**Kick-off: floor-mounted six-axis industrial robot arm**

Our customers build handling and spot-welding cells for car and appliance plants. They want one heavy arm that they can drop into many cells, with their own tools on it. We plan 1,500 a year.

**What it must do**
- Carry 180 kg, centred at the tool flange, anywhere in its work space, with 2,702 mm reach from the first axis to the wrist centre.
- Carry longer tools of up to 120 kg, which load the first two wrist axes with up to 900 N m and the last with up to 550 N m.
- Turn at 100°/s or more on the three main axes and 150°/s or more on the wrist.
- Serve every direction round its foot, with no dead sector.
- Repeat within ±0.3 mm.

**What it must fit**
- Tool flange to ISO 9409-1-125-6-M10.
- Our existing cabinet: 400 V servo outputs rated up to 16 A, and 24 V brake outputs.
- A floor space of 900 × 650 mm for the fixed foot with its sockets.
- Mass below 1,100 kg, as many cells stand on frames.
- At least 12 signals and one air line for the customer's tool, brought to the elbow.

**Where it works**
Dust, weld spatter and splashed coolant: IP54, and IP67 at the wrist. After a shutdown it must still know its position, and routine service must not lose that.

**Cost and shop**
The arm without its cabinet should cost less than €20,000 to build. We are a machine works with its own foundry. We cannot cut spiral bevel teeth, and our boring head cannot hold a close fit on large bores; grinding them costs extra.

# The design

**What 180 kg does at full stretch**

The payload pulls with 1,770 N. With the wrist centre level with the elbow axis and the tool pointing forward, it acts 1.49 m ahead of the elbow, which makes 2,630 N m. An estimated 55 kg of wrist adds 680 N m, and the forearm and elbow casing roughly 400. The elbow must therefore hold about 3,700 N m.

At the shoulder the payload alone makes 1,770 N × 2.60 m = 4,600 N m. With the links I estimate 9,000. These two figures shape the arm: weight far out is expensive, and the shoulder needs help.

**Getting the reach**

The shoulder stands 325 mm ahead of the first axis. The lower arm is 1,150 mm long, and the wrist centre lies 1,225 mm along and 300 mm above the elbow axis, so 1,261 mm from it. With the lower arm leaning 76° forward, the reach is 325 + 1,116 + 1,261 = 2,702 mm.

A parallelogram rod could drive the forearm from the shoulder. It would take 66 kg of motor and reducer off the elbow, worth about 730 N m at the shoulder. But such a linkage locks at two positions 180° apart, and this elbow uses 176°. The rod would have almost no lever at either end, so the drive sits at the elbow.

**Helping the shoulder**

A counterweight giving 5,300 N m on a 0.5 m lever would weigh 1,080 kg, as much as the whole arm may. A gas spring does it instead. It pushes between a boss under the shoulder and the lower arm. At 76° forward its lever is 254 mm. The spring is nearly closed there and gives at least 21 kN, so it takes 5,300 N m and leaves 3,700 for a 4,900 N m reducer. The worst forward lean is near 50°: of about 7,900 N m there, the spring takes 19 kN × 214 mm = 4,100 and leaves 3,800. It also lifts the arm when it leans back by more than about 23°, though on only 118 mm at −60°.

Its pins are overhung. At 24 kN, 45 mm out from the casting, a Ø50 pin sees 88 MPa. They are pressed 100 mm deep.

**Six drives from two motors**

Cost and the cabinet both favour few motor types. The main axes share a 4.4 kW motor of 28 N m, and the wrist axes a 1.8 kW motor of 11.5 N m. Bought cycloidal reducers carry the links on their own bearings, so only the far cheek of the wrist fork needs a main bearing of its own.

- First axis: ratio 161, 3,100 N m rated and 7,800 peak. The stretched, loaded arm has roughly 2,500 kg m², so even at peak torque it needs at least 0.7 s to reach 125°/s.
- Shoulder: ratio 208, 4,900 N m. At 115°/s the motor turns at 3,990 of its 4,000 rpm.
- Elbow: ratio 185, 3,720 N m against the 3,700 needed.
- Wrist: 1,000, 1,000 and 618 N m, against 900, 900 and 550 from the tool.

**A full turn with cables inside**

A motor on the first axis would block the cables' way. It therefore stands 175 mm behind the axis and drives a hollow reducer, and the harness rises through a Ø98 tube. A coil of 1.2 m lies loose in the base and winds as the head turns.

A fixed stop would cost part of the turn. Here a lug on the head carries a swinging lever round to one of two posts, so the arm covers ±180°.

**Keeping the wrist light**

Two 9 kg motors at the wrist would add about 220 N m at the elbow, which has almost nothing left. All three wrist motors therefore sit above the elbow on one plate. Spur pairs of 35 and 50 teeth drive three nested splined tubes.

The inner tube, 22 × 12 and 955 mm long, would whirl near 3,350 rpm as a simply supported beam. It turns at about 2,520 at the last axis's full speed.

At the wrist, mitre gears turn the drive. We cannot cut spiral teeth, so these are straight and milled, and a picked shim sets each pair's backlash. A fork straddles the slim wrist base: one cheek holds the bending reducer, the other the gears to the last axis.

**Castings where the shape is complex**

At 1,500 a year, sand castings give hollow links without costly dies. The base is cast iron. The turning head, lower arm, wrist base and fork are ductile iron. The elbow casing, motor mount and forearm are aluminium A356; in iron, the plain stretch of the forearm tube alone would weigh 9 kg more. That Ø152 tube with its 12 mm wall sees 2,140 N m ÷ 171,000 mm³ = 12.5 MPa at rest.

On the main axes, only the pilots that centre a motor's gear are ground. The other large pilots are milled 0.12 mm wider, which saves grinding. Spur gears are hobbed and case-hardened; flat covers and brackets are laser-cut sheet.

**Harness and position memory**

The shoulder and elbow motors stand on their axes and close the way through, so the harness runs outside, through clamps past the gas spring to the elbow. Sixteen user cores and an 8 mm air hose end there. Two lithium cells behind a rear hatch keep the encoders' turn counts; either is meant to be changed while the other holds them.

**Building and servicing it**

The arm grows from the base upward: first reducer, head, shoulder reducer, lower arm, then the elbow. The wrist's input gears go into the casing before the motor plate closes it; the tubes, wrist and fork follow. The gas spring is fitted empty and then charged. Motors come off from outside, and paired Ø6 gauge holes across each joint restore its zero. A motor takes its brake with it, so the bare arm would then move under its weight or the gas spring. Before a shoulder or elbow motor comes off, the tool must be off and the joint rest on its own stop. The elbow folds down onto its buffer with the lower arm upright; there the wrist's 55 kg, 0.36 m ahead of the elbow axis, alone press with 190 N m. The shoulder leans back onto its stop pin with the forearm pointing up. There the arm's weight makes an estimated 3,400 N m, and the gas spring, even at 24 kN on 121 mm, lifts with only 2,900. This holds only for the present spring pin. At −60° the spring gives about 16 kN and lifts with 1,900 N m; the shifted pin must add 1,500 to bring the backward stretch from 6,400 down to the reducer's 4,900, and 3,400 could raise the bare arm off its stop. With the shifted pin, the spring must therefore be emptied through its valve, with the joint on its stop, before the shoulder motor comes off, and charged again only when the motor is back. The controller still needs a service mode that lets each joint creep the last degree onto its stop; if the motor is dead, a crane and short releases of the brake bring it there. Before a wrist motor comes off, the tool must be off and the wrist hang straight down.

**Check against the brief**

- Reach: met, 2,702 mm.
- 180 kg everywhere: missed for continuous holding when stretched out backward, where the shoulder needs an estimated 6,400 N m, over its rating but about half its peak. Forward it is to be tested, as the estimated masses leave almost nothing in hand at the elbow; wrist, forearm and casing must be weighed first. A full load centred beyond the flange overloads it. For the backward stretch the gas spring's lower pin must move rearward and slightly down, clear of the arm's hub, and the arm's low harness bracket must make room for the spring; their places and the spring's force are to be worked out, as this eats into the 1,100 N m that the shoulder has in hand forward.
- Longer tools: met in wrist torque. Stretched out backward, 120 kg at 0.76 m from the wrist centre still needs an estimated 5,600 N m at the shoulder: missed until the spring pin is shifted.
- Speeds: met by ratio and motor speed, 115°/s or more on the main axes against 100, and 175°/s or more on the wrist against 150; with full load at full stretch, to be tested.
- No dead sector: met, ±180°.
- Repeatability: to be tested. Gear play on the last axis is an estimated 1.5 arcmin, or 0.22 mm at 500 mm radius.
- Tool flange: met for the bolt circle, Ø160 spigot and pin hole, missed for the centre recess; its Ø63 is our own size, so a tool with a centring boss must suit it. The recess must take the standard's Ø80, but the screw heads round it leave only Ø72. For a recess 8 mm deep above the heads, the flange must be 8 mm thicker, and the inner circle of tool threads must go, as only 1 mm would be left beside it. The longer lever and the added steel make about 30 N m at the elbow, which has 20 in hand. Weight must therefore come off the wrist first; where is to be worked out. Cabinet: met, with 400 V motors rated 16 A and 8.4 A against 16 A, and 24 V brakes.
- Foot with sockets: met, 783 × 560 mm within 900 × 650.
- Mass: met, 970 kg against 1,100.
- Signals and air: met, 16 cores against 12, and one hose.
- IP54 and IP67: to be tested. Weld spatter: not shown; conduit, sleeves and cable jackets that withstand it must be chosen.
- Position memory: not shown. The board has only the rivet holes for two cell holders; its circuit must let either cell hold the counts alone; shutdown time is to be worked out from the cells' capacity and tested.
- Cost: not costed; the arm must be priced against the €20,000 before release. Two motor sizes, the gas spring, straight mitre teeth and few ground pilots serve it.

I accept some weak spots. The forearm folds only 86° below square to the lower arm. The front mitre bearings last an estimated 10,000 hours at rated torque and 15 rpm output. The head's heavy shoulder corners feed with little in hand, so the first castings should be X-rayed there.

The model that follows has neither the shifted spring pin nor the standard recess yet. Both hold up its release.

design.py (build123d, millimetres) builds the pieces and their assembly, and ends with product, the parts list, where each made piece names the folder of its shop programs. Its other words: bodies: what moves as one, the first standing still; joins: how the copies of a body hold; joints: a tree, each at 0 in the pose drawn; loops: pins that close a linkage; couples: gears, screws, belts and cables; followers: pushed along until they touch; order: each copy with the way it comes from, and how far; show: about six seconds of the product at work; stands: false if it is held, hung or bolted down; mounted: what a wall, door or bench holds; pushed: stays until it is moved on; yearly: how many are made in a year; spec: the ratings, loads, sizes and flows of such a product; drives: what moves each axis; tools: tool points with their payload; harnesses: wires and cables with their ends, holds and runs, cut to length. Part 1 of 4:

FILE: design.py
"""Six-axis industrial robot: 180 kg payload, 2702 reach, axes S, L, U, R, B and T."""

import functools
import itertools
import math
from collections import namedtuple

from build123d import *


# ---------------------------------------------------------------- axes and pose
SHOULDER_X, SHOULDER_Z = 325, 650
ARM_LENGTH = 1150
ELBOW_RISE = 300
FOREARM_LENGTH = 1225
WRIST_LENGTH = 225
POSE = {"S": 0, "L": -40, "U": -24, "R": -5, "B": 70, "T": 0}
RANGE = {"S": (-180, 180), "L": (-60, 76), "U": (-86, 90), "R": (-360, 360), "B": (-130, 130), "T": (-360, 360)}
SPEED = {"S": 125, "L": 115, "U": 125, "R": 182, "B": 175, "T": 265}

# ---------------------------------------------------------------- fits and shop sizes
STOCK, SMALL_STOCK = 4, 3  # machining stock on large and small castings
DRAFT = 1.5
PILOT_PLAY = 0.03  # h7 spigot in an H7 bore
MILLED_PLAY = 0.12  # pilots that need no H7 and are too large for the boring head are this much wider
SLIP_PLAY = 0.2  # d9 spigot between two machined pieces
BEARING_GRIP, BEARING_PLAY = 0.012, 0.025  # one ring of each bearing is pressed (k5, N7), the other slides (f6, H7)
PIN_GRIP = 0.05  # s6 pin in an H7 bore
STUD_GRIP = 0.02  # p6 stud in aluminium
SHANK_GRIP = 0.01  # m6 shank of a diamond pin
CAP_GRIP = 0.08  # rubber-clad end cap or lip seal in its bore
LAND_STEP = 0.2  # a seal runs on a land this much under the journal, so that the bearing passes over it
END_PLAY = 0.3  # between a bearing and the spigot that shuts it in
SHAFT_PLAY, KEY_PLAY = 0.02, 0.3  # a pinion on its motor's shaft, and over its key
LEAD = 0.5  # lead-in chamfer
EDGE_BREAK = 0.35  # on the cut edges that a hand meets
BACKLASH = 0.02  # modules, taken off each tooth
SPLINE_PLAY = 0.01  # added to each gap of an inner spline
DOWEL_D, DOWEL_LENGTH, DOWEL_ROOT = 8, 16, 10
DIAMOND_LAND, DIAMOND_WAIST = 1.5, 6  # a diamond pin only clocks a piece, and takes up 0.08 either way in its distance from the dowel or pilot
DIAMOND_COLLAR, COLLAR_RECESS = (10, 1.5), (10.5, 1.6)  # its collar is caught between the two pieces
GAUGE_D, GAUGE_DEPTH = 6, 8  # at the zero of each axis two gauge holes stand in line across the joint
PLUG_THREAD = 9.728  # G1/8
PITCH = {3: 0.5, 4: 0.7, 5: 0.8, 6: 1, 8: 1.25, PLUG_THREAD: 0.907, 10: 1.5, 12: 1.75, 16: 2, 24: 3}
TAP_DRILL = {3: 2.5, 4: 3.3, 5: 4.2, 6: 5, 8: 6.8, PLUG_THREAD: 8.8, 10: 8.5, 12: 10.2, 16: 14, 24: 21}
CLEARANCE = {3: 3.4, 4: 4.5, 5: 5.5, 6: 6.6, 8: 9, 10: 11, 12: 13.5, 16: 17.5}
HEAD_D = {3: 5.5, 4: 7, 5: 8.5, 6: 10, 8: 13, 10: 16, 12: 18, 16: 24}
CONE_WASHER = {6: (6.4, 1), 8: (8.4, 1.4), 10: (10.5, 1.6), 12: (13, 1.8)}  # bore, and thickness when pressed flat


def evenly(count):
    return [(k + 0.5) * 360 / count for k in range(count)]


def sin(angle):
    return math.sin(math.radians(angle))


def cos(angle):
    return math.cos(math.radians(angle))


def tan(angle):
    return math.tan(math.radians(angle))


# ---------------------------------------------------------------- bought drives
# A bolt circle: screw size, diameter, angles, and the depth of thread in the unit (0 for a through hole).
Bolts = namedtuple("Bolts", "size circle angles tapped", defaults=[0])
# Lengths run back from the motor's flange face, and from the face of the reducer's carrier.
Motor = namedtuple("Motor", "square flange pilot bolts shaft reach key screw stator brake length encoder plug")
LARGE_MOTOR = Motor(180, 18, 114.3, Bolts(12, 200, evenly(4)), 35, 40, (10, 3), 8, 138, 184, 222, 92, 23)
SMALL_MOTOR = Motor(130, 12, 110, Bolts(8, 145, evenly(4)), 22, 28, (6, 2.5), 6, 115, 155, 190, 70, 17)
MOTOR_PILOT, MOTOR_SHOULDER = 4, 6
Reducer = namedtuple("Reducer", "flange_d flange body_d body carrier_d length bore spigot case_bolts carrier_bolts")
REDUCER = {
    "S": Reducer(500, (32, 57), 430, (10, 122), 374, 122, 110, 306, Bolts(12, 468, evenly(24)), Bolts(16, 337, [a for a in evenly(16) if abs(a - 180) > 20])),
    "L": Reducer(325, (42, 70), 284, (24, 115), 266, 115, 60, 0, Bolts(12, 304, evenly(24), 28), Bolts(12, 240, [side + 13 * k for side in (0, 90, 180, 270) for k in range(-2, 3)], 26)),
    "U": Reducer(295, (44, 69), 255, (9, 108), 222, 108, 40, 0, Bolts(10, 276, evenly(16)), Bolts(16, 164, evenly(12), 30)),
    "R": Reducer(210, (22, 42), 170, (22, 82), 140, 82, 60, 90, Bolts(8, 192, evenly(16)), Bolts(10, 154, [side + a for side in (0, 180) for a in (-28, -12, 12, 28, 78, 102)], 19)),
    "B": Reducer(208, (29, 51), 170, (4, 74), 134, 74, 24, 78, Bolts(8, 190, [a for a in evenly(18) if a % 60 != 30]), Bolts(10, 106, [side + 24 * k for side in (90, 270) for k in range(-2, 3)])),
    "T": Reducer(160, (6, 49), 120, (6, 61), 112, 53, 24, 0, Bolts(6, 138, evenly(12), 16), Bolts(10, 88, evenly(6), 20)),
}
R_OUTPUT_D, R_OUTPUT = 172, 20
RATIO = {"S": 35, "R": 81, "B": 80, "T": 57}
PINS = {"L": 52, "U": 46, "B": 40}  # of the reducers whose case turns
CORD, CORD_GROOVE = 2.5, (3.4, 2)  # O-rings and their grooves

# ---------------------------------------------------------------- gears
# The play of the meshes and floating splines comes to 1.5 arcmin at the flange on T, 0.5 on B and 0.3 on R.
Gear = namedtuple("Gear", "module teeth width thinned", defaults=[BACKLASH])
S_PINION, CENTRE_GEAR = Gear(2.5, 25, 32, 0.03), Gear(2.5, 115, 28, 0.03)
SUN, CRANK_GEAR = Gear(1.5, 17, 18, 0.04), Gear(1.5, 68, 14, 0.04)
WRIST_PINION, WRIST_GEAR = Gear(2, 35, 16, 0.04), Gear(2, 50, 16, 0.04)
CROSS_GEAR, IDLER = Gear(1.5, 30, 14), Gear(1.5, 40, 16)
B_MITRE, T_MITRE = Gear(3, 24, 12), Gear(3, 16, 10)
SPLINE, STUB_SPLINE = {"R": Gear(1, 43, 30), "B": Gear(1, 30, 18), "T": Gear(1, 18, 14)}, Gear(1, 15, 13)
SHIM = 1.5  # behind one gear of each mitre pair; it is picked to set the backlash
SPLINE_RELIEF = 11


def tip_d(gear):
    return gear.module * (gear.teeth + 2)


def spline_bore(gear):
    return gear.module * (gear.teeth - 2)


def relief_d(gear):
    return gear.module * (gear.teeth - 3)


def centres(a, b):
    return a.module * (a.teeth + b.teeth) / 2


# ---------------------------------------------------------------- base
FOOT_REAR, FOOT_FRONT, FOOT_WIDTH, FOOT_HEIGHT, FOOT_RAIL = -446, 300, 560, 30, 90
BASE_R, BASE_TOP, BASE_RING, BASE_WALL = 258, 215, 38, 18
BOX_FRONT, BOX_WIDTH, BOX_TOP = -303, 540, 244
TUNNEL_WIDTH, TUNNEL_TOP = 390, 205
PANEL_X, PANEL_Z, PANEL_SIZE, PANEL_CORNER, PANEL_THICK = -450, 130, (450, 180), 10, 4
ANCHORS = [(sx * x, sy * y) for sx in (1, -1) for sy in (1, -1) for x, y in ((250, 235), (190, 245))]  # for M20 anchors
LOCATORS = [(274, 205), (274, -205)]
GLAND_AT, GLAND_WINDOW = (-277, 0, 110), 72  # on the wall that shuts the connector box off from the well
WELL_COVER_D, WELL_COVER_AT, WELL_COVER_BOLTS, DRAIN_D = 462, (0, 0, 12), Bolts(5, 436, evenly(8)), 10  # the harness lies on it
COVER_THICK = 2
# The head's lug carries a swinging lever round to one of two posts, which stops S two degrees past either end
LEVER_AT, LEVER_LENGTH, LEVER_WIDTH, LEVER_THICK, LEVER_PIVOT_D, LEVER_SWING = (-415, 0, BOX_TOP + 4), 120, 40, 20, 16, 30
LEVER_SEAT_D, LEVER_SEAT = 25, 19  # spot face under the shoulder screw, which leaves the lever free on the thickest plate
POST_D, POST_ALONG, S_LUG_AT = 44, 65, (312, 0, BOX_TOP + 8)
POINTER_R, POINTER_ANGLE, POINTER_Z = 295, 213, 286

# ---------------------------------------------------------------- turning head
DECK_R, DECK_BOTTOM, DECK_TOP, HEAD_WALL = 255, 272, 352, 18
GEAR_ROOM_D, GEAR_ROOM_TOP = 298, 328
CENTRE_GEAR_Z = 294
S_MOTOR_AT = (-centres(S_PINION, CENTRE_GEAR), 0, 450)
S_BEARING_AT, S_SEAT_TOP = (S_MOTOR_AT[0], 0, GEAR_ROOM_TOP + 1), DECK_TOP - 4  # carries the S pinion just above its teeth
PEDESTAL, S_MOTOR_BAY = 196, 142
HEAD_INNER, HEAD_FACE, L_CARRIER_Y, L_MOTOR_Y = 74, 70, 90, 130
# The upright flows from its outline at the inner face to its crown: (x, z) pairs, then (y, share of the way).
UPRIGHT_FOOT = [(511, 650), (484, 740), (416, 806), (325, 830), (160, 808), (-10, 738), (-170, 628), (-246, 490), (-240, 350), (-150, 302), (20, 300), (180, 308), (300, 318), (410, 320), (470, 345), (493, 410), (484, 490), (494, 570)]
UPRIGHT_CROWN = [(190, 560), (175, 590), (150, 610), (115, 618), (60, 606), (0, 580), (-65, 535), (-105, 470), (-108, 385), (-70, 345), (10, 340), (80, 342), (130, 350), (165, 368), (186, 400), (195, 440), (197, 480), (196, 520)]
UPRIGHT_LEVELS = [(HEAD_INNER, 0), (128, 0.008), (178, 0.045), (218, 0.24), (248, 0.6), (266, 1)]
RECESS_D = 296
LOWER_PIVOT, BOSS_R, PIN_FACE_Y = (410, 405), 76, -95
DECK_PAD = (105, -135, 358)
CABLE_WINDOW, CABLE_HOLE = (70, 450), (125, 462)  # way of the L motor's cables
LUG_AT, LUG_HALF, LUG_HOLES = (357, 121, 860), (57, 23), [(332, 846), (366, 846)]
SHIPPING_BOSSES = [(x, 272, 340) for x in (210, -210)]
EQUIPMENT_BOSSES = [(x, 272, z) for x in (0, -85) for z in (425, 490)]
L_STOP_AT, STOP_SLEEVE = (15, HEAD_FACE, 621), (55, 70, 62)  # meets the lower arm a degree behind its range
ARM_PARTING = -10
# Two buffers on the spring boss meet a horn on the arm a degree and a half past its forward range
L_BUFFER, L_BUFFER_PITCH, L_BUFFER_LEAN, L_BUFFER_RISE, L_OVERRUN = (50, 30, 10, 12), 52, 35, 81, 1.5
GUIDE_D, GUIDE_BORE, GUIDE_TOP, GUIDE_BOLTS = 110, 98, 362, Bolts(6, 134, evenly(4), 14)
SLEEVE_D, SLEEVE_SPIGOT, CENTRE_BOLTS = 162, 124, Bolts(8, 144, evenly(6), 16)

# ---------------------------------------------------------------- lower arm
HUB_R, KNOB_R, ARM_FACE, ARM_WALL = 176, 138, 66, 15
# Rows along the beam: z, half depth, outer y, inner y, corner radius.
BEAM_ROWS = [(0, 169, -70, 58, 36), (144, 153, -76, 58, 38), (288, 138, -80, 58, 38), (431, 128, -81, 58, 38), (575, 120, -81, 58, 36), (719, 112, -80, 58, 35), (863, 104, -78, 58, 34), (1006, 106, -73, 58, 32), (ARM_LENGTH, 128, -62, 58, 30)]
HUB_BOLT_Y, HUB_DOME_Y, KNOB_Y, KNOB_FLOOR = -50, -84, -72, -6
CORE_HOLES = [("-Y", 15, 390, 112), ("+Y", 0, 850, 100)]
ARM_COVER_D, ARM_COVER_AT, ARM_COVER_SINK, ARM_COVER_BOLTS = 136, (0, 58, 850), 7, Bolts(4, 120, evenly(3))
UPPER_PIVOT = (50, 700)
ARM_PADS, ARM_PAD_X, ARM_PAD_Y = (333, 816), -52, -86
U_BUFFER, U_BUFFER_AT = (80, 40, 12, 15), (110, ARM_PARTING, 910)  # meets a pad under the gearbox a degree past the range
U_ANVIL_AT = (-110, ARM_PARTING, 980)  # meets the stop pin of the casing two degrees past the other end

# ---------------------------------------------------------------- gas spring
SPRING_Y, EYE_HALF = -140, 38
LOWER_EYE_D, UPPER_EYE_D, EYE_NECK = 148, 116, 112
CYLINDER_D, CYLINDER_LENGTH, ROD_D, ROD_LENGTH = 75, 385, 36, 440
CAP_D, CAP_THICK, CAP_BOLTS = 114, 8, Bolts(6, 97, evenly(4))
PIN_D, PIN_ROOT, STOP_ROOT, STUD_LENGTH = 50, 100, 45, 30  # the overhung spring pins sit two diameters deep
PIN_HUB_D, PIN_CORE_D = 86, PIN_D - 2 * STOCK  # their seats run on in a cored hub inside each casting
BOSS_END_WALL, PIN_SKIN = 45, 20  # end wall of the head's spring boss, and the skin that is cast over the arm's seat

# ---------------------------------------------------------------- elbow casing, motor mount and forearm
U_CARRIER_Y, CASING_FACE, CASING_INNER, U_MOTOR_Y, CASING_WALL = 45, 114, 78, 237, 15
CASING_UNDER = [(-163, 0), (-115, -115), (0, -163), (100, -131), (175, -66), (232, 22), (284, 130), (319, 250), (314, 378), (280, 378), (236, 262), (120, 176), (-20, 162), (-115, 115)]
CASING_FOOT = [(-170, 0), (-120, -120), (0, -170), (110, -142), (215, -68), (296, 35), (328, 160), (322, 270), (296, 345), (245, 345), (180, 272), (80, 200), (-20, 170), (-120, 120)]
CASING_CROWN = [(-152, 0), (-108, -108), (0, -152), (80, -130), (140, -84), (185, -20), (210, 50), (212, 110), (192, 155), (155, 172), (110, 166), (55, 157), (-20, 151), (-108, 108)]
CASING_LEVELS = [(CASING_INNER, -1), (106, -0.52), (140, -0.15), (180, 0), (218, 0.14), (248, 0.52), (266, 1)]
RING_D, RING_REAR, RING_FACE = 272, 268, 330
U_STOP_AT, EAR_D, EAR_THICK = (-165, CASING_INNER - STOCK, 151), 100, 52
RING_BOLTS, RING_DOWEL = Bolts(10, 240, evenly(16)), Bolts(DOWEL_D, 240, (90,))
MOUNT_FACE, MOUNT_JOINT, MOUNT_LOBE = 175, 203, 142
GEARBOX_FRONT, GEARBOX_WALL = 287, 19
MOTOR_ANGLE = {"R": 270, "B": 38, "T": 142}  # where each wrist motor stands round the forearm
GEAR_X = {"R": 248, "B": 228, "T": 208}
GEARBOX_PAD, TOP_PAD, BUFFER_PAD = (232, -78, 205), (240, 0, 436), (245, ARM_PARTING, 140)
FOREARM_END, FOREARM_FLANGE, FOREARM_FILLET, FOREARM_D, BELL_D = 975, 26, 20, 152, 212

# ---------------------------------------------------------------- wrist, about its centre
WRIST_BACK, WRIST_FLANGE_D, WRIST_FLANGE = -208, 176, 20
NOSE_R, B_CARRIER_Y, TRUNNION_Y = 66, -56, 50
# Rows of the wrist's neck: x, half width, half height, corner radius.
WRIST_ROWS = [(-192, 62, 62, 58), (-165, 54, 49, 42), (-138, 48, 42, 30), (-111, 46, 41, 24), (-84, 46, 41, 21), (-57, 46, 41, 20), (-30, 46, 41, 20)]
CHEEK_INNER, CHEEK_OUTER, DRUM_D = 59, 85, 216
FORK_FACE, FORK_HALF = 138, 76
IDLER_X = centres(CROSS_GEAR, IDLER)
CROSS_X, CROSS_GEAR_Y = 2 * IDLER_X, 88
B_COVER_HEIGHT, GEAR_COVER_HEIGHT = 44, 31
B_COVER_BOLTS = Bolts(5, 190, evenly(6), 12)
GEAR_COVER_SCREWS = [(x, side * z) for x, z in ((-32, 44), (45, 56), (122, 60)) for side in (1, -1)]
TRUNNION_BOLTS = Bolts(5, 68, evenly(6))
PLATE_HALF, PLATE_THICK, PLATE_CORNER, PLATE_BOLTS, PLATE_DOWELS = 74.5, 20, 8, Bolts(10, 186, evenly(4)), Bolts(DOWEL_D, 88, (90, 270))
FLANGE_D, FLANGE_THICK, FLANGE_SKIRT = 172, 18, 4
FLANGE_DOWEL = Bolts(DOWEL_D, 44, (0,))
TOOL_CIRCLES, TOOL_SPIGOT, TOOL_RECESS, TOOL_PIN = (125, 92), 160, 63, 10
# A mitre gear, counted from its apex: front face, back face, outside diameter, end of the hub.
MITRE_BLANK = {B_MITRE: (30, 41, 75, 100), T_MITRE: (18.5, 28, 50, 44)}

# ---------------------------------------------------------------- bearings: bore, outside, width
BEARING = {"6014": (70, 110, 20), "6011": (55, 90, 18), "6908": (40, 62, 12), "6911": (55, 80, 13), "6006": (30, 55, 13), "6004": (20, 42, 12), "6905": (25, 42, 9), "6805": (25, 37, 7), "6902": (15, 28, 7), "22208": (40, 80, 23)}
TIGHT_OUTSIDE = ("6902", "22208")
SEAL = {"R hub seal": (70, 90, 10), "B hub seal": (40, 52, 7), "T hub seal": (25, 33, 4), "Trunnion seal": (58, 80, 8), "Eye seal": (50, 68, 8)}
HUB_CAP = (22, 4)
NEEDLE = (25, 33, 16)  # NK 25/16; it is pressed into the B mitre pinion and runs on the hardened hub of the T mitre pinion
NEEDLE_RACE, NEEDLE_SEAT = NEEDLE[0] - BEARING_PLAY, NEEDLE[1] - BEARING_GRIP
PINION_SPACER = (40.2, 46, 20)  # holds the two bearings of the B mitre pinion apart


def journal(bearing):
    return BEARING[bearing][0] + (-BEARING_PLAY if bearing in TIGHT_OUTSIDE else BEARING_GRIP)


def housing(bearing):
    return BEARING[bearing][1] + (-BEARING_GRIP if bearing in TIGHT_OUTSIDE else BEARING_PLAY)


def seal_land(axis):
    return SEAL[f"{axis} hub seal"][0] - LAND_STEP


def seal_seat(axis):
    return SEAL[f"{axis} hub seal"][1]


# ---------------------------------------------------------------- harness fittings
SHEET, BEND_R = 6, 8
CLAMP_BORE, TRUNK_BORE = 46, 29
GLAND_SIZE, GLAND_SCREWS, GLAND_FLANGE, GLAND_LENGTH = (104, 80), (80, 56), 8, 36
CLAMP_RISE, CLAMP_WIDTH, CLAMP_SPAN, CLAMP_FOOT = 32, 36, 72, 6
SOCKET_Y = {"power": -60, "encoder": 60}
# Bulkhead housings of size 24B and 16B
SOCKET_CUTOUT, SOCKET_SCREWS, SOCKET_CORNER = {"power": (36, 112), "encoder": (36, 86)}, {"power": (32, 130), "encoder": (32, 103)}, 2
BOARD_SIZE, BOARD_HOLES, BOARD_HOLE_D, BOARD_AT, BOARD_THICK, STANDOFF = (76, 100), (66, 90), 3.2, (150, 0), 1.6, 12
CELL_HOLDERS, HOLDER_RIVETS, HOLDER_RIVET_D = [(-21, 29), (-21, -29)], [(2.75, 6), (49.25, -6)], 2.6
HATCH_SIZE, HATCH_WINDOW, HATCH_CORNER, HATCH_SCREWS = (100, 136), (84, 108), 4, (70, 122)  # the cells come out on this hatch
GASKET_THICK, GASKET_SQUEEZED = 2, 1.7
USER_AT, AIR_AT, USER_INSERT_D = (-150, 30), (-150, -30), 16  # on the connector plate
EARTH_AT = (GLAND_AT[0], -90, GLAND_AT[2])


# ================================================================ places and plain shapes
AXES = {"+X": (1, 0, 0), "-X": (-1, 0, 0), "+Y": (0, 1, 0), "-Y": (0, -1, 0), "+Z": (0, 0, 1), "-Z": (0, 0, -1)}


def plane(up, at=(0, 0, 0)):
    """up: the name of an axis, or a direction."""
    return Plane(tuple(at), x_dir=AXES["+Y" if "X" in up else "+X"], z_dir=AXES[up]) if up in AXES else Plane(tuple(at), z_dir=up)


def on(up, at=(0, 0, 0)):
    return plane(up, at).location


def side(y):
    """Sketched in (x, z) at that y; it looks toward -y."""
    return plane("-Y", (0, y, 0))


def polar(bolts):
    return [(bolts.circle / 2 * cos(a), bolts.circle / 2 * sin(a)) for a in bolts.angles]


def ring(up, centre, bolts):
    return [tuple(plane(up, centre).from_local_coords(p)) for p in polar(bolts)]


def corners(width, height):
    return [(sx * width / 2, sy * height / 2) for sx in (1, -1) for sy in (1, -1)]


def outline(points, at=Plane.XY):
    """A closed outline through (u, v) or (u, v, corner radius)."""
    with BuildSketch() as sketch:
        turning = sum(a[0] * b[1] - a[1] * b[0] for a, b in zip(points, [*points[1:], points[0]]))
        Polygon(*[p[:2] for p in (points if turning > 0 else points[::-1])], align=None)
        for u, v, radius in (p for p in points if len(p) > 2):
            fillet(sketch.vertices().sort_by_distance((u, v, 0))[0], radius)
    return at * sketch.sketch


def spun(points, at=Location()):
    """A solid of revolution from a half section of (r, z)."""
    with BuildPart() as solid:
        revolve(outline(points, Plane.XZ), Axis.Z)
    return at * solid.part


def stepped(outside, inside=(), start=0):
    """The half section of a turned piece from (diameter, end) steps, with a lead-in on each edge."""
    def wall(steps):
        return [(d / 2, z) for (d, end), begin in zip(steps, [start, *(s[1] for s in steps)]) for z in (begin, end)]

    points, section = wall(outside) + wall(inside or [(0, outside[-1][1])])[::-1], []
    for a, b, c in zip([points[-1], *points], points, [*points[1:], points[0]]):
        before, after = Vector(b) - Vector(a), Vector(c) - Vector(b)
        if b[0] > 7 and before.cross(after).Z > 0 and min(before.length, after.length) > 2.2 * LEAD:
            section += [tuple(Vector(b) + way.normalized() * LEAD)[:2] for way in (-before, after)]
        else:
            section.append(b)
    return section


def disc(d, z0, z1, mode=Mode.ADD, bore=0, at=Plane.XY, points=((0, 0),)):
    """Extrudes discs or rings in the part that is being built."""
    with BuildSketch(at.offset(z0)) as sketch:
        with Locations(*points):
            Circle(d / 2)
            if bore:
                Circle(bore / 2, mode=Mode.SUBTRACT)
    extrude(sketch.sketch, z1 - z0, mode=mode)


def oblong(u0, u1, v0, v1, radius=0, at=Plane.XY):
    with BuildSketch() as sketch:
        with Locations(((u0 + u1) / 2, (v0 + v1) / 2)):
            RectangleRounded(u1 - u0, v1 - v0, radius) if radius else Rectangle(u1 - u0, v1 - v0)
    return at * sketch.sketch


def hexagon(across, z):
    with BuildSketch(Plane.XY.offset(z)) as sketch:
        RegularPolygon(across / 2, 6, major_radius=False)
    return sketch.sketch


def mound(u0, u1, v0, v1, radius, at, height, edge=0):
    """A drafted block that stands on a plane, with its top edge rounded."""
    lean = height * tan(DRAFT)
    with BuildPart() as block:
        loft([oblong(u0, u1, v0, v1, radius, at), oblong(u0 + lean, u1 - lean, v0 + lean, v1 - lean, radius - lean, at.offset(height))], ruled=True)
        if edge:
            fillet(block.faces().sort_by(Axis(at.origin, at.z_dir))[-1].edges(), edge)
    return block.part


def boss(up, at, d, height, stock=STOCK):
    """A drafted round pad under a machined face, with its stock."""
    return spun([(0, -height), (d / 2 + (height + stock) * tan(4), -height), (d / 2, stock), (0, stock)], on(up, at))


def blend(part, shape, radius, where=None):
    """Adds a shape to the part that is being built, with a cast fillet where the two meet."""
    add(shape)
    fillet([edge for edge in part.edges(Select.NEW) if not where or where(edge.center())], radius)


def flowing(foot, crown, levels, wall=0, under=None):
    """A shell that flows along y from its widest outline to its crown, and at negative shares to the outline under it; with a wall, the room inside."""
    sections, stations = [], [0, *itertools.accumulate(map(math.dist, foot, [*foot[1:], foot[0]]))]
    for k, (y, share) in enumerate(levels):
        points = [Vector(a) + (Vector(b) - Vector(a)) * abs(share) for a, b in zip(foot, under if share < 0 else crown)]
        inward = [Vector(0, 0, 1).cross(c - a).normalized() for a, c in zip([points[-1], *points], [*points[1:], points[0]])]
        along = k / (len(levels) - 1)
        with BuildSketch(side(y + wall * (1 - 2 * along))) as section:
            with BuildLine():
                add(Edge.make_spline([p + way * wall * (1 - along**3 / 2) for p, way in zip(points, inward)], periodic=True, parameters=stations))
            make_face()
        sections.append(section.sketch)
    with BuildPart() as shell:
        loft(sections)
    return shell.part


# ================================================================ machined features
# up: the way that a feature opens; points lie on its finished face; cored: the diameter that is already free.
Cut = namedtuple("Cut", "kind name up points d depth cored", defaults=[0])


def faced(name, up, at, size, cored=0, stock=STOCK):
    """size: a diameter, or (width, height)."""
    return Cut("face", name, up, [at], size, stock + 1, cored)


def bored(name, up, at, d, depth, cored=0):
    return Cut("bore", name, up, [at], d, depth, cored)


def pilot(name, up, at, d, depth, cored):
    return bored(name, up, at, d + MILLED_PLAY, depth, cored)


def drilled(name, up, points, d, depth):
    return Cut("drill", name, up, points, d, depth)


def reamed(name, up, points, d, depth):
    return Cut("ream", name, up, points, d, depth)


def tapped(name, up, points, size, depth):
    return Cut("tap", name, up, points, size, depth)


def gauge_hole(up, at, depth=GAUGE_DEPTH):
    return reamed("gauge hole", up, [at], GAUGE_D, depth)


def dowelled(up, points, root=False):
    """Holes for the pressed root of a dowel, or for its free end."""
    return reamed("dowels", up, points, DOWEL_D, 1 + (DOWEL_ROOT if root else DOWEL_LENGTH - DOWEL_ROOT))


def collar_recess(up, points):
    """The last of the dowel holes takes the diamond pin."""
    return drilled("pin collar", up, points[-1:], *COLLAR_RECESS)


def sunk(name, up, points, size, height, depth):
    """Seats for screw heads, cleared to that height, with their through holes."""
    return [Cut("spot", name, up, points, HEAD_D[size] + 1, height), drilled(name, up, points, CLEARANCE[size], depth)]


def plugged(name, up, points, depth=0):
    """Seats and threads of grease plugs; depth: of the passage on through a thick wall."""
    return [Cut("spot", name, up, points, 18, 8), tapped(name, up, points, PLUG_THREAD, 12)] + [drilled(f"ways of {name}", up, points, 6, depth)] * bool(depth)


def drill_depth(cut):
    """How far the drill's full diameter goes."""
    return cut.depth + (3 * PITCH[cut.d] if cut.kind == "tap" else 0)


def drill_point(d):
    return d / 2 * tan(20)


def machine(cuts):
    """Takes each feature out of the part that is being built."""
    tools = []
    for cut in cuts:
        at, deep = plane(cut.up, cut.points[0]), drill_depth(cut)
        if isinstance(cut.d, tuple):
            width, height = cut.d
            tools.append(extrude(oblong(-width / 2, width / 2, -height / 2, height / 2, 25, at), cut.depth, mode=Mode.PRIVATE))
            continue
        r = cut.d / 2
        if cut.kind in ("face", "spot"):
            section = [(0, 0), (r, 0), (r, deep), (0, deep)]
        elif cut.kind == "bore":
            section = [(0, -deep), (r, -deep), (r, -LEAD), (r + LEAD, 0), (0, 0)]
        elif cut.kind == "tap":
            core = TAP_DRILL[cut.d]
            section = [(0, -deep - drill_point(core)), (core / 2, -deep), (core / 2, -cut.depth), (r, -cut.depth), (r, 0), (0, 0)]
        else:
            section = [(0, -deep - drill_point(cut.d)), (r, -deep), (r, 0), (0, 0)]
        tool = spun(section)
        tools += [on(cut.up, p) * tool for p in cut.points]
    add(tools, mode=Mode.SUBTRACT)


# ================================================================ teeth
def half_tooth(module, teeth, r, backlash):
    """Half the angle of a 20 degree involute tooth at radius r."""
    def involute(angle):
        return math.degrees(tan(angle)) - angle

    base = module * teeth / 2 * cos(20)
    return (90 - math.degrees(backlash)) / teeth + involute(20) - involute(math.degrees(math.acos(min(base / r, 1))))


def cut_teeth(gear, z):
    """Cuts the gaps of a spur gear or spline from z upward; a tooth stands on +x."""
    pitch_r = gear.module * gear.teeth / 2
    root, tip = pitch_r - 1.25 * gear.module, pitch_r + 1.1 * gear.module
    foot = max(pitch_r * cos(20), pitch_r - gear.module)
    flank = [(r * cos(a), r * sin(a)) for r in (foot, pitch_r, tip) for a in [180 / gear.teeth - half_tooth(gear.module, gear.teeth, r, gear.thinned)]]
    other = [(x, -y) for x, y in flank]
    floor = flank[0][1] * root / foot - 0.12 * gear.module
    with BuildSketch() as gap:
        with BuildLine():
            ThreePointArc(*flank)
            Polyline(flank[-1], (tip + gear.module, 0), other[-1])
            ThreePointArc(*other)
            Polyline(other[0], (root, -floor), (root, floor), flank[0])
        make_face()
    gaps = [(Pos(0, 0, z) * Rot(0, 0, a) * gap.sketch).face() for a in evenly(gear.teeth)]
    extrude(gaps, gear.width, dir=(0, 0, 1), mode=Mode.SUBTRACT)


def spline_outline(gear):
    """The section of the broach for an inner spline."""
    pitch_r = gear.module * gear.teeth / 2
    flank = [(r, half_tooth(gear.module, gear.teeth, r, -play)) for k, play in ((-1.15, 0.5), *((k, SPLINE_PLAY) for k in (-0.3, 0.15, 0.6, 1.15))) for r in [pitch_r + gear.module * k]]
    tooth = [(r, -a) for r, a in flank] + flank[::-1]
    return [(r * cos(a + k * 360 / gear.teeth), r * sin(a + k * 360 / gear.teeth)) for k in range(gear.teeth) for r, a in tooth]


def cut_spline_bore(gear, z0, z1):
    extrude(outline(spline_outline(gear), Plane.XY.offset(z0)), z1 - z0, mode=Mode.SUBTRACT)


def mitre_gap(gear):
    """Half a gap on the back cone, as (across, height over the pitch line): root, then three points of the flank."""
    teeth = gear.teeth / cos(45)
    pitch_r = gear.module * teeth / 2
    flank = [(r * sin(a), r * cos(a) - pitch_r) for r in (pitch_r, pitch_r + 1.2 * gear.module) for a in [180 / teeth - half_tooth(gear.module, teeth, r, gear.thinned)]]
    return [(0, -1.3 * gear.module), (flank[0][0] - 0.24 * gear.module, -gear.module), *flank]


def mitre_section(gear, hub, inside):
    """The half section of a mitre gear whose apex is the origin; it lies along +z."""
    front, back, outside, _ = MITRE_BLANK[gear]
    pitch_r, rise = gear.module * gear.teeth / 2, gear.module * cos(45)
    toe = 1 - gear.width * cos(45) / pitch_r
    tip, root = (pitch_r + rise, pitch_r - rise), 2 * pitch_r * toe - front
    rim = [(root, front), (tip[0] * toe, tip[1] * toe), (outside / 2, tip[1] * outside / 2 / tip[0]), (outside / 2, 2 * pitch_r - outside / 2), (2 * pitch_r - back, back)]
    rest = stepped([(outside, back), *hub], inside, front)
    return rim + [p for p in rest if p[0] < outside / 2 - 2 * LEAD]


def cut_mitre_teeth(gear):
    pitch_r = gear.module * gear.teeth / 2
    sections = []
    for share in (0.55, 1.1):
        root, *flank = [(u * share, v * share) for u, v in mitre_gap(gear)]
        other = [(-u, v) for u, v in flank]
        with BuildSketch(Plane((pitch_r * share, 0, pitch_r * share), x_dir=(0, -1, 0), z_dir=(1, 0, 1))) as section:
            with BuildLine():
                ThreePointArc(*flank)
                Line(flank[-1], other[-1])
                ThreePointArc(*other)
                ThreePointArc(other[0], root, flank[0])
            make_face()
        sections.append(section.sketch)
    gap = loft(sections, ruled=True, mode=Mode.PRIVATE)
    add([Rot(0, 0, a) * gap for a in evenly(gear.teeth)], mode=Mode.SUBTRACT)


# ================================================================ base
def on_panel(y, z, x=PANEL_X):
    return (x, y, PANEL_Z + z)


PANEL_SCREWS = [(y, z) for y in (-210, -70, 70, 210) for z in (-79, 79)]
POINTER_AT, *POINTER_SCREWS = [tuple((Rot(0, 0, POINTER_ANGLE) * Pos(POINTER_R, y, BASE_TOP)).position) for y in (0, -13, 13)]
BASE_CUTS = [
    *[faced("foot", "-Z", ((FOOT_FRONT + FOOT_REAR) / 2, y * (FOOT_WIDTH - FOOT_RAIL) / 2, 0), (FOOT_FRONT - FOOT_REAR + 24, FOOT_RAIL + 20)) for y in (1, -1)],
    faced("reducer face", "+Z", (0, 0, BASE_TOP), 2 * BASE_R + 4, REDUCER["S"].body_d - 10),
    faced("pointer pad", "+Z", POINTER_AT, 64),
    faced("lever pad", "+Z", LEVER_AT, 64),
    pilot("reducer pilot", "+Z", (0, 0, BASE_TOP), REDUCER["S"].body_d, BASE_RING + 2, REDUCER["S"].body_d - 2 * STOCK),
    tapped("reducer", "+Z", ring("+Z", (0, 0, BASE_TOP), REDUCER["S"].case_bolts), 12, 23),
    tapped("pointer", "+Z", POINTER_SCREWS, 6, 12),
    tapped("lever", "+Z", [LEVER_AT], 12, 21),
    Cut("spot", "anchors", "+Z", [(x, y, FOOT_HEIGHT - 2) for x, y in ANCHORS], 42, 6),
    drilled("anchors", "+Z", [(x, y, FOOT_HEIGHT - 2) for x, y in ANCHORS], 22, FOOT_HEIGHT - 1.5),
    reamed("locating holes", "-Z", [(x, y, 0) for x, y in LOCATORS], 16, FOOT_HEIGHT + 3),
    faced("cover", "-Z", WELL_COVER_AT, WELL_COVER_D + 4, WELL_COVER_BOLTS.circle - 26),
    tapped("cover", "-Z", ring("-Z", WELL_COVER_AT, WELL_COVER_BOLTS), 5, 14),
    faced("connector face", "-X", on_panel(0, 0), (PANEL_SIZE[0] + 40, PANEL_SIZE[1] + 40)),
    tapped("connector plate", "-X", [on_panel(y, z) for y, z in PANEL_SCREWS], 6, 11),
    Cut("spot", "earth boss", "-X", [EARTH_AT], 20, STOCK + 1),
    tapped("gland and earth", "-X", [(GLAND_AT[0], y, GLAND_AT[2] + z) for y, z in corners(*GLAND_SCREWS)] + [EARTH_AT], 6, 14),
]
LEVER_CUTS = [
    Cut("spot", "pivot", "+Z", [(0, 0, LEVER_SEAT)], LEVER_SEAT_D, LEVER_THICK - LEVER_SEAT + 1),
    reamed("pivot", "+Z", [(0, 0, LEVER_SEAT)], LEVER_PIVOT_D, LEVER_SEAT + 3),
]


@functools.cache
def base_casting():
    half, floor = FOOT_WIDTH / 2, Plane.XY.offset(FOOT_HEIGHT - 6)
    top, wall = BASE_TOP + STOCK, BASE_WALL
    with BuildPart() as base:
        add(spun([(0, floor.origin.Z), (BASE_R, floor.origin.Z), (BASE_R - 5, top), (0, top)]))
        tunnel = mound(BOX_FRONT - 50, -120, -TUNNEL_WIDTH / 2, TUNNEL_WIDTH / 2, 20, floor, TUNNEL_TOP - floor.origin.Z, 8)
        box = mound(FOOT_REAR + 3, BOX_FRONT, -BOX_WIDTH / 2, BOX_WIDTH / 2, 32, floor, BOX_TOP - floor.origin.Z, 12)
        buttress = mound(200, 290, -100, 100, 22, floor, 162, 10)
        for shape in (tunnel, box, buttress):
            blend(base, shape, 8, lambda at: at.Z > FOOT_HEIGHT)
        add(mound(FOOT_REAR, FOOT_FRONT, -half, half, 42, Plane.XY.offset(-STOCK), FOOT_HEIGHT + STOCK, 5))
        add(spun([(0, 10), (BASE_R + 15, 10), (BASE_R + 15, FOOT_HEIGHT - 1), (BASE_R + 2, FOOT_HEIGHT + 2, 14), (BASE_R - 3, FOOT_HEIGHT + 20), (0, FOOT_HEIGHT + 20)]))
        add(boss("+Z", POINTER_AT, 50, 20))
        add(boss("+Z", LEVER_AT, LEVER_WIDTH, 14))
        add([Pos(*LEVER_AT) * Rot(0, 0, sign * LEVER_SWING) * boss("+Z", (POST_ALONG, sign * (POST_D + LEVER_WIDTH + 3) / 2, LEVER_THICK), POST_D, LEVER_THICK + 8, 0) for sign in (1, -1)])
        add(mound(-PANEL_SIZE[0] / 2, PANEL_SIZE[0] / 2, -PANEL_SIZE[1] / 2, PANEL_SIZE[1] / 2, 10, plane("-X", on_panel(0, 0, PANEL_X + 20)), 20 + STOCK))
        extrude(oblong(FOOT_REAR - 1, FOOT_FRONT + 1, FOOT_RAIL - half, half - FOOT_RAIL, at=Plane.XY.offset(1)), -STOCK - 2, mode=Mode.SUBTRACT)  # it stands on two rails
        # the hollow, open to the floor and the rear
        room, seat, mouth, ledge = BASE_R - wall - 3, REDUCER["S"].body_d / 2 - STOCK, WELL_COVER_BOLTS.circle / 2 - 13, WELL_COVER_AT[2] - STOCK
        add(spun([(0, -10), (room, -10), (room, ledge), (mouth, ledge), (mouth, floor.origin.Z), (room, floor.origin.Z, 5),
                  (room, BASE_TOP - BASE_RING, 8), (seat, BASE_TOP - BASE_RING), (seat, top + 1), (0, top + 1)]), mode=Mode.SUBTRACT)
        add(mound(FOOT_REAR + wall + 4, BOX_FRONT - wall, wall - BOX_WIDTH / 2, BOX_WIDTH / 2 - wall, 18, floor, BOX_TOP - wall - floor.origin.Z, 6), mode=Mode.SUBTRACT)
        for rear, front in ((BOX_FRONT - 40, GLAND_AT[0] + 5), (GLAND_AT[0] + wall, -130)):
            add(mound(rear, front, wall - TUNNEL_WIDTH / 2, TUNNEL_WIDTH / 2 - wall, 14, floor, BASE_TOP - BASE_RING - 4 - floor.origin.Z, 6), mode=Mode.SUBTRACT)
        add(mound(190, 290 - wall, wall - 100, 100 - wall, 12, floor, 138, 6), mode=Mode.SUBTRACT)
        extrude(oblong(-198, 198, -69, 69, 12, plane("-X", on_panel(0, 0, PANEL_X + 45))), 60, mode=Mode.SUBTRACT)
        add(mound(-58, 58, -44, 44, 8, plane("-X", GLAND_AT).offset(-8), 8))
        add(boss("-X", EARTH_AT, 18, 8))
        disc(GLAND_WINDOW, -2 * wall, STOCK, Mode.SUBTRACT, at=plane("-X", GLAND_AT))
        add(boss("-Z", (LEVER_AT[0], 0, LEVER_AT[2] - 38), 30, 22, 0))
    return base.part


def make_base():
    with BuildPart() as base:
        add(base_casting())
        machine(BASE_CUTS)
    return base.part


def make_stop_lever():
    with BuildPart() as lever:
        with BuildSketch(), Locations((LEVER_LENGTH / 2, 0)):
            SlotCenterToCenter(LEVER_LENGTH, LEVER_WIDTH)
        extrude(amount=LEVER_THICK)
        machine(LEVER_CUTS)
    return lever.part


# ================================================================ turning head
def shoulder(y):
    return (SHOULDER_X, y, SHOULDER_Z)


LOWER_PIN_AT = (LOWER_PIVOT[0], PIN_FACE_Y, LOWER_PIVOT[1])
MAST_SCREWS = [(72, y, DECK_PAD[2]) for y in (-140, -100)]
GUARD_SCREWS = [(x, -165, DECK_PAD[2]) for x in (124, 156)]
S_PLUGS = [(x, y, DECK_TOP - 2) for x, y in ((-20, -115), (115, -20))]
HEAD_CUTS = [
    faced("reducer face", "-Z", (0, 0, DECK_BOTTOM), 400, GEAR_ROOM_D - 4),
    faced("stop lug", "-Z", S_LUG_AT, POST_D + 10),
    bored("S carrier pilot", "-Z", (0, 0, DECK_BOTTOM), REDUCER["S"].spigot, 7, GEAR_ROOM_D),
    bored("guide tube", "-Z", (0, 0, GEAR_ROOM_TOP), GUIDE_D, DECK_TOP - GEAR_ROOM_TOP + 1, GUIDE_D - 2 * STOCK),
    tapped("S carrier", "-Z", ring("-Z", (0, 0, DECK_BOTTOM), REDUCER["S"].carrier_bolts), 16, 31),
    faced("S motor face", "+Z", S_MOTOR_AT, 248, 76),
    faced("bracket pad", "+Z", DECK_PAD, 160),
    faced("lug", "+Z", LUG_AT, (130, 60)),
    tapped("lug", "+Z", [(LUG_AT[0] + x, *LUG_AT[1:]) for x in (-42, 42)], 12, 20),
    bored("S motor pilot", "+Z", S_MOTOR_AT, LARGE_MOTOR.pilot, 37, 106),
    bored("S pinion bearing", "+Z", (*S_BEARING_AT[:2], S_SEAT_TOP), housing("6011"), S_SEAT_TOP - GEAR_ROOM_TOP + 1, 82),
    tapped("S motor", "+Z", ring("+Z", S_MOTOR_AT, LARGE_MOTOR.bolts), 12, 25),
    tapped("brackets", "+Z", MAST_SCREWS + GUARD_SCREWS, 8, 15),
    *plugged("grease holes", "+Z", S_PLUGS, 25),
    faced("L reducer face", "-Y", shoulder(HEAD_FACE), 330, 250),
    faced("pin face", "-Y", LOWER_PIN_AT, 110),
    faced("stop pad", "-Y", L_STOP_AT, 90),
    bored("L carrier pilot", "-Y", shoulder(HEAD_FACE), REDUCER["L"].carrier_d, L_CARRIER_Y - HEAD_FACE, 104),
    bored("pin seat", "-Y", LOWER_PIN_AT, PIN_D, PIN_ROOT + 2, PIN_CORE_D),
    bored("stop pin seat", "-Y", L_STOP_AT, PIN_D, STOP_ROOT + 2),
    faced("L motor face", "+Y", shoulder(L_MOTOR_Y), RECESS_D - 12, 100),
    Cut("spot", "equipment bosses", "+Y", EQUIPMENT_BOSSES, 36, STOCK + 1),
    tapped("equipment", "+Y", EQUIPMENT_BOSSES, 8, 14),
    Cut("spot", "shipping bosses", "+Y", SHIPPING_BOSSES, 64, STOCK + 1),
    tapped("shipping brackets", "+Y", SHIPPING_BOSSES, 16, 28),
    bored("L motor pilot", "+Y", shoulder(L_MOTOR_Y), LARGE_MOTOR.pilot, L_MOTOR_Y - L_CARRIER_Y + 1, 106),
    drilled("L carrier", "+Y", ring("+Y", shoulder(L_MOTOR_Y), REDUCER["L"].carrier_bolts), CLEARANCE[12], L_MOTOR_Y - L_CARRIER_Y + 1),
    tapped("L motor", "+Y", ring("+Y", shoulder(L_MOTOR_Y), LARGE_MOTOR.bolts), 12, 25),
]
L_BUFFER_SEAT = Pos(LOWER_PIVOT[0], ARM_PARTING, LOWER_PIVOT[1]) * Rot(0, L_BUFFER_LEAN, 0) * Pos(0, 0, L_BUFFER_RISE)
L_BUFFERS = [L_BUFFER_SEAT * Pos(0, y * L_BUFFER_PITCH / 2) for y in (1, -1)]
LUG_BOLT_AT, LUG_GAUGE_AT = [(x, LUG_AT[1] + LUG_HALF[1], z) for x, z in LUG_HOLES]
HEAD_JIG = [
    tapped("buffers", (sin(L_BUFFER_LEAN), 0, cos(L_BUFFER_LEAN)), [tuple(at.position) for at in L_BUFFERS], 10, 15),
    drilled("lug", "+Y", [LUG_BOLT_AT], CLEARANCE[12], 2 * LUG_HALF[1]),
    gauge_hole("+Y", LUG_GAUGE_AT, 2 * LUG_HALF[1]),
    gauge_hole((cos(POINTER_ANGLE), sin(POINTER_ANGLE), 0), (DECK_R * cos(POINTER_ANGLE), DECK_R * sin(POINTER_ANGLE), POINTER_Z), HEAD_WALL + 2),
]


def spring_boss(wall, y0, y1):
    """The boss under the shoulder and its web to the deck; with a wall, the room inside."""
    sections = []
    for y in (y0, y1):
        x, z = LOWER_PIVOT
        r = BOSS_R - wall - (HEAD_INNER - y) * tan(DRAFT) + 3
        with BuildSketch(side(y)) as section:
            with BuildLine():
                ThreePointArc((x, z - r), (x + r, z), (x - r * sin(25), z + r * cos(25)))
                Polyline((x - r * sin(25), z + r * cos(25)), (195 + 3.5 * wall, z + r / cos(25) - (x - 195 - 3.5 * wall) * tan(25)), (170 + 4.5 * wall, z - r), (x, z - r))
            make_face()
        sections.append(section.sketch)
    with BuildPart() as solid:
        loft(sections, ruled=True)
    return solid.part


def head_room():
    wall, pad = HEAD_WALL, S_MOTOR_AT[2]
    with BuildPart() as room:
        add(flowing(UPRIGHT_FOOT, UPRIGHT_CROWN, UPRIGHT_LEVELS, wall))
        hub = [(SHOULDER_X + 182 * cos(a), SHOULDER_Z + 182 * sin(a)) for a in range(150, 301, 30)]
        extrude(outline([(hub[0][0], 900), *hub, (560, hub[-1][1]), (560, 900)], side(300)), 300, mode=Mode.SUBTRACT)
        extrude(outline([(-300, 250), (330, 250), (230, DECK_TOP + 1), (-300, DECK_TOP + 1)], side(300)), 300, mode=Mode.SUBTRACT)
        extrude(outline([(-300, 0), (-10, 0), (-40, 95), (-130, S_MOTOR_BAY + wall), (-300, S_MOTOR_BAY + wall)], Plane.XY.offset(pad - 10 - wall)), 400, mode=Mode.SUBTRACT)
        add(boss("-Y", L_STOP_AT, 80, STOP_ROOT + 12), mode=Mode.SUBTRACT)
    return room.part

@functools.cache
def head_casting():
    wall, motor_x, pad = HEAD_WALL, S_MOTOR_AT[0], S_MOTOR_AT[2]
    half, bay, axis = PEDESTAL / 2, S_MOTOR_BAY, on("+Y", shoulder(0))
    with BuildPart() as head:
        add(flowing(UPRIGHT_FOOT, UPRIGHT_CROWN, UPRIGHT_LEVELS))
        blend(head, mound(-LUG_HALF[0], LUG_HALF[0], -LUG_HALF[1], LUG_HALF[1], 10, plane("+Z", LUG_AT).offset(-70), 70 + STOCK), 10)  # lug for a shipping bracket
        add(spun([(0, pad - 10), (bay, pad - 10, 8), (bay, 900), (0, 900)], Pos(motor_x, 0)), mode=Mode.SUBTRACT)
        add(spun([(0, DECK_BOTTOM - STOCK), (190, DECK_BOTTOM - STOCK), (190, DECK_BOTTOM + 4), (DECK_R, DECK_BOTTOM + 4, 4), (DECK_R, DECK_TOP, 16), (0, DECK_TOP)]))
        add(mound(motor_x - half - 3, motor_x + half + 3, -half - 3, half + 3, 42, Plane.XY.offset(DECK_TOP - 30), pad + STOCK - DECK_TOP + 30))
        add(spring_boss(0, HEAD_INNER + 10, PIN_FACE_Y + 3))
        add(boss("-Y", LOWER_PIN_AT, 96, 10))
        add(boss("-Y", shoulder(HEAD_FACE), 316, 10))
        add(boss("-Y", L_STOP_AT, 76, 10))
        add(boss("+Z", DECK_PAD, 136, 14))
        add([boss("+Y", at, 28, 14) for at in EQUIPMENT_BOSSES])
        add([boss("+Y", at, 54, 110) for at in SHIPPING_BOSSES])
        add(boss("-Z", S_LUG_AT, POST_D, 85))
        add(mound(-28, 28, -56, 56, 10, Plane(L_BUFFER_SEAT).offset(-14), 14))
        add(spring_boss(wall, HEAD_INNER + wall + 6, PIN_FACE_Y + BOSS_END_WALL), mode=Mode.SUBTRACT)
        add(Pos(0, PIN_ROOT, 0) * boss("+Y", LOWER_PIN_AT, PIN_HUB_D, PIN_ROOT - BOSS_END_WALL + 1, 0))
        disc(PIN_CORE_D, -STOCK - 1, PIN_ROOT + 1, Mode.SUBTRACT, at=plane("+Y", LOWER_PIN_AT))
        # recess of the L motor, and the seat of its reducer
        floor, seat = L_MOTOR_Y + STOCK, REDUCER["L"].carrier_d / 2 - STOCK
        add(spun([(0, 60), (seat, 60), (seat, L_CARRIER_Y - STOCK), (53, L_CARRIER_Y - STOCK), (53, floor), (RECESS_D / 2, floor, 5), (RECESS_D / 2 + 20, 280), (0, 280)], axis), mode=Mode.SUBTRACT)
        # gear room, pocket under the deck and the pinion's well
        add(spun([(0, 260), (GEAR_ROOM_D / 2, 260), (GEAR_ROOM_D / 2, GEAR_ROOM_TOP, 3), (GUIDE_D / 2 - STOCK, GEAR_ROOM_TOP), (GUIDE_D / 2 - STOCK, DECK_TOP + 2), (0, DECK_TOP + 2)]), mode=Mode.SUBTRACT)
        revolve(outline([(192, 260), (DECK_R - wall + 2, 260), (DECK_R - wall, DECK_TOP - 22, 8), (194, DECK_TOP - 22, 8)], Plane.XZ.rotated((0, 0, -163))), Axis.Z, 326, mode=Mode.SUBTRACT)
        disc(82, CENTRE_GEAR_Z - 6, S_SEAT_TOP, Mode.SUBTRACT, points=[(motor_x, 0)])
        disc(106, S_SEAT_TOP, pad + 10, Mode.SUBTRACT, points=[(motor_x, 0)])
        add(mound(motor_x - half + wall, motor_x + half - wall, wall - half, half - wall - 6, 26, Plane.XY.offset(S_SEAT_TOP), pad - DECK_TOP - 32, 6), mode=Mode.SUBTRACT)
        disc(120, -wall - 4, 2, Mode.SUBTRACT, at=side(HEAD_INNER), points=[CABLE_WINDOW])
        disc(70, -280, -215, Mode.SUBTRACT, at=side(0), points=[CABLE_HOLE])
    return head.part


def make_turning_head():
    with BuildPart() as head:
        add(head_casting())
        add(head_room(), mode=Mode.SUBTRACT)
        machine(HEAD_CUTS + HEAD_JIG)
    return head.part


# ================================================================ lower arm
L_FLANGE_Y = L_CARRIER_Y - REDUCER["L"].flange[1]
L_SCREW_Y, U_SCREW_Y = HUB_BOLT_Y + 14, KNOB_FLOOR + 6
UPPER_PIN_AT = (UPPER_PIVOT[0], PIN_FACE_Y, UPPER_PIVOT[1])
ARM_COVER_SEAT = (ARM_COVER_AT[0], ARM_COVER_AT[1] - ARM_COVER_SINK, ARM_COVER_AT[2])
ARM_BRACKET_SCREWS = [(ARM_PAD_X, ARM_PAD_Y, z + dz) for z in ARM_PADS for dz in (-30, 30)]
L_PLUGS, U_PLUG_AT = [(0, -75, z) for z in (-85, 85)], (0, KNOB_FLOOR + 2, ARM_LENGTH)
ARM_CUTS = [
    faced("shoulder face", "+Y", (0, ARM_FACE, 0), 2 * HUB_R + 10, 310),
    faced("elbow face", "+Y", (0, ARM_FACE, ARM_LENGTH), 2 * KNOB_R + 10, 240),
    bored("L flange seat", "+Y", (0, ARM_FACE, 0), REDUCER["L"].flange_d + 2, ARM_FACE - L_FLANGE_Y, 274),
    pilot("L case pilot", "+Y", (0, L_FLANGE_Y, 0), REDUCER["L"].body_d, 47, 274),
    bored("U case room", "+Y", (0, ARM_FACE, ARM_LENGTH), REDUCER["U"].body_d + 3, ARM_FACE - U_CARRIER_Y - 6, 212),
    pilot("U carrier pilot", "+Y", (0, U_CARRIER_Y + 6, ARM_LENGTH), REDUCER["U"].carrier_d, 6, 100),
    bored("cover recess", "+Y", ARM_COVER_AT, ARM_COVER_D + 2, ARM_COVER_SINK, 100),
    tapped("cover", "+Y", ring("+Y", ARM_COVER_SEAT, ARM_COVER_BOLTS), 4, ARM_WALL - ARM_COVER_SINK + 2),
    faced("pin face", "-Y", UPPER_PIN_AT, 110),
    *[faced("bracket pad", "-Y", (ARM_PAD_X, ARM_PAD_Y, z), (70, 116)) for z in ARM_PADS],
    bored("pin seat", "-Y", UPPER_PIN_AT, PIN_D, PIN_ROOT + 2, PIN_CORE_D),
    *sunk("L case", "-Y", ring("-Y", (0, L_SCREW_Y, 0), REDUCER["L"].case_bolts), 12, 20, L_FLANGE_Y - L_SCREW_Y + 1),
    *sunk("U carrier", "-Y", ring("-Y", (0, U_SCREW_Y, ARM_LENGTH), REDUCER["U"].carrier_bolts), 16, 12, U_CARRIER_Y - U_SCREW_Y + 1),
    tapped("brackets", "-Y", ARM_BRACKET_SCREWS, 8, 14),
    *plugged("L grease holes", "-Y", L_PLUGS, 26),
    *plugged("U grease hole", "-Y", [U_PLUG_AT], 26),
    faced("buffer seat", "+X", U_BUFFER_AT, U_BUFFER[0] + 14),
    tapped("buffer", "+X", [U_BUFFER_AT], 12, 28),
]
ARM_JIG = [gauge_hole("+Y", (LUG_GAUGE_AT[0] - SHOULDER_X, ARM_COVER_AT[1], LUG_GAUGE_AT[2] - SHOULDER_Z)), gauge_hole("-X", (-KNOB_R, 50, ARM_LENGTH))]


def beam(wall):
    """The arm's box section, drafted both ways from the parting; with a wall, the room inside."""
    sections = []
    for z, half, outer, inner, radius in BEAM_ROWS:
        outer, inner, half = outer + wall, inner - wall, half - wall
        flank = [(half + (outer - ARM_PARTING) * tan(3), outer, radius - wall), (half, ARM_PARTING), (half - (inner - ARM_PARTING) * tan(3), inner, radius - wall - 8)]
        sections.append(outline(flank + [(-p[0], *p[1:]) for p in flank[::-1]], Plane.XY.offset(z)))
    with BuildPart() as solid:
        loft(sections)
    return solid.part


def stop_horn():
    face = (Pos(*shoulder(0)) * Rot(0, RANGE["L"][1] + L_OVERRUN, 0)).inverse() * L_BUFFER_SEAT * Pos(0, 0, L_BUFFER[1])
    with BuildPart() as horn:
        extrude(outline([(-70, 0), (30, 0, 8), (62, 170), (20, 170)], Plane(face * on("-Y"))), L_BUFFER_PITCH, both=True, taper=DRAFT)
    return horn.part


def hub_relief():
    """The cone that keeps the beam off the hub's ring of screws."""
    return spun([(0, -100), (215, -100), (158, HUB_BOLT_Y + 6), (0, HUB_BOLT_Y + 6)], on("+Y"))


def arm_room():
    with BuildPart() as room:
        add(beam(ARM_WALL))
        add(Pos(0, ARM_WALL / cos(45), 0) * hub_relief(), mode=Mode.SUBTRACT)  # the wall follows the cone down to the hub
        disc(2 * HUB_R + 6, -100, 100, Mode.SUBTRACT, at=side(0))
        disc(2 * KNOB_R + 2, -100, 100, Mode.SUBTRACT, at=side(0), points=[(0, ARM_LENGTH)])
        half = PIN_HUB_D / 2 + PIN_ROOT * tan(DRAFT)
        add(mound(-half, 2 * half, -half, half, PIN_HUB_D / 2, plane("+Y", UPPER_PIN_AT), PIN_ROOT), mode=Mode.SUBTRACT)  # the pin's hub runs into the front wall
        disc(PIN_CORE_D, PIN_SKIN, PIN_ROOT, at=plane("+Y", UPPER_PIN_AT))
        for z in ARM_PADS:
            extrude(oblong(ARM_PAD_X - 14, ARM_PAD_X + 14, z - 44, z + 44, 12, side(ARM_PAD_Y + 26)), 30, mode=Mode.SUBTRACT)
    return room.part


@functools.cache
def arm_casting():
    face, hub, knob = ARM_FACE + STOCK, on("+Y"), on("+Y", (0, 0, ARM_LENGTH))
    with BuildPart() as arm:
        add(beam(0))
        blend(arm, boss("-Y", UPPER_PIN_AT, 92, 44), 8)
        add(boss("+X", U_BUFFER_AT, U_BUFFER[0] + 4, 16))
        add(stop_horn())
        anvil = oblong(U_ANVIL_AT[0] - 1, U_ANVIL_AT[0] + 40, U_ANVIL_AT[2] - 28, U_ANVIL_AT[2] + 28, 6, side(ARM_PARTING))
        for way_, length in (("+Y", 64), ("-Y", 20)):
            extrude(anvil, length, dir=AXES[way_], taper=DRAFT)
        add(hub_relief(), mode=Mode.SUBTRACT)
        add(spun([(0, HUB_DOME_Y), (55, HUB_DOME_Y, 250), (130, HUB_BOLT_Y - 17, 14), (138, HUB_BOLT_Y, 4), (HUB_R - 2, HUB_BOLT_Y, 10), (HUB_R, ARM_PARTING), (HUB_R - 2, face), (0, face)], hub))
        add(spun([(0, KNOB_Y), (KNOB_R - 3, KNOB_Y, 14), (KNOB_R, ARM_PARTING), (KNOB_R - 2, face), (0, face)], knob))
        for z in ARM_PADS:
            add(mound(ARM_PAD_X - 26, ARM_PAD_X + 26, z - 47, z + 47, 12, side(ARM_PAD_Y + 16), 16 + STOCK))
        seat, pilot = REDUCER["L"].flange_d / 2 - 3, REDUCER["L"].body_d / 2 - STOCK
        add(spun([(0, -60), (60, -60), (121, -47, 4), (121, -28), (pilot, -28), (pilot, L_FLANGE_Y + STOCK), (seat, L_FLANGE_Y + STOCK), (seat, face + 1), (0, face + 1)], hub), mode=Mode.SUBTRACT)
        add(spun([(0, -100), (111, -100), (103, KNOB_FLOOR, 6), (0, KNOB_FLOOR)], knob), mode=Mode.SUBTRACT)
        seat, pilot, floor = REDUCER["U"].body_d / 2 - 2, REDUCER["U"].carrier_d / 2 - STOCK, U_CARRIER_Y + STOCK
        add(spun([(0, KNOB_FLOOR + 24), (54, KNOB_FLOOR + 24, 6), (56, floor), (pilot, floor), (pilot, floor + 6), (seat, floor + 6), (seat, face + 1), (0, face + 1)], knob), mode=Mode.SUBTRACT)
        for up, x, z, d in CORE_HOLES:
            add(spun([(0, 0), (d / 2 + 3, 0), (d / 2 - 1, 100), (0, 100)], on(up, (x, 0, z))), mode=Mode.SUBTRACT)
    return arm.part


def make_lower_arm():
    with BuildPart() as arm:
        add(arm_casting())
        add(arm_room(), mode=Mode.SUBTRACT)
        machine(ARM_CUTS + ARM_JIG)
    return arm.part


# ================================================================ elbow casing
def along_forearm(x):
    return (x, 0, ELBOW_RISE)


def wrist_motor_at(axis, x=MOUNT_FACE):
    reach = centres(WRIST_PINION, WRIST_GEAR)
    return (x, reach * cos(MOTOR_ANGLE[axis]), ELBOW_RISE + reach * sin(MOTOR_ANGLE[axis]))


def mount_screws(x):
    return [p for axis, angles in MOUNT_SCREWS.items() for p in ring("+X", wrist_motor_at(axis, x), Bolts(8, 140, angles))]
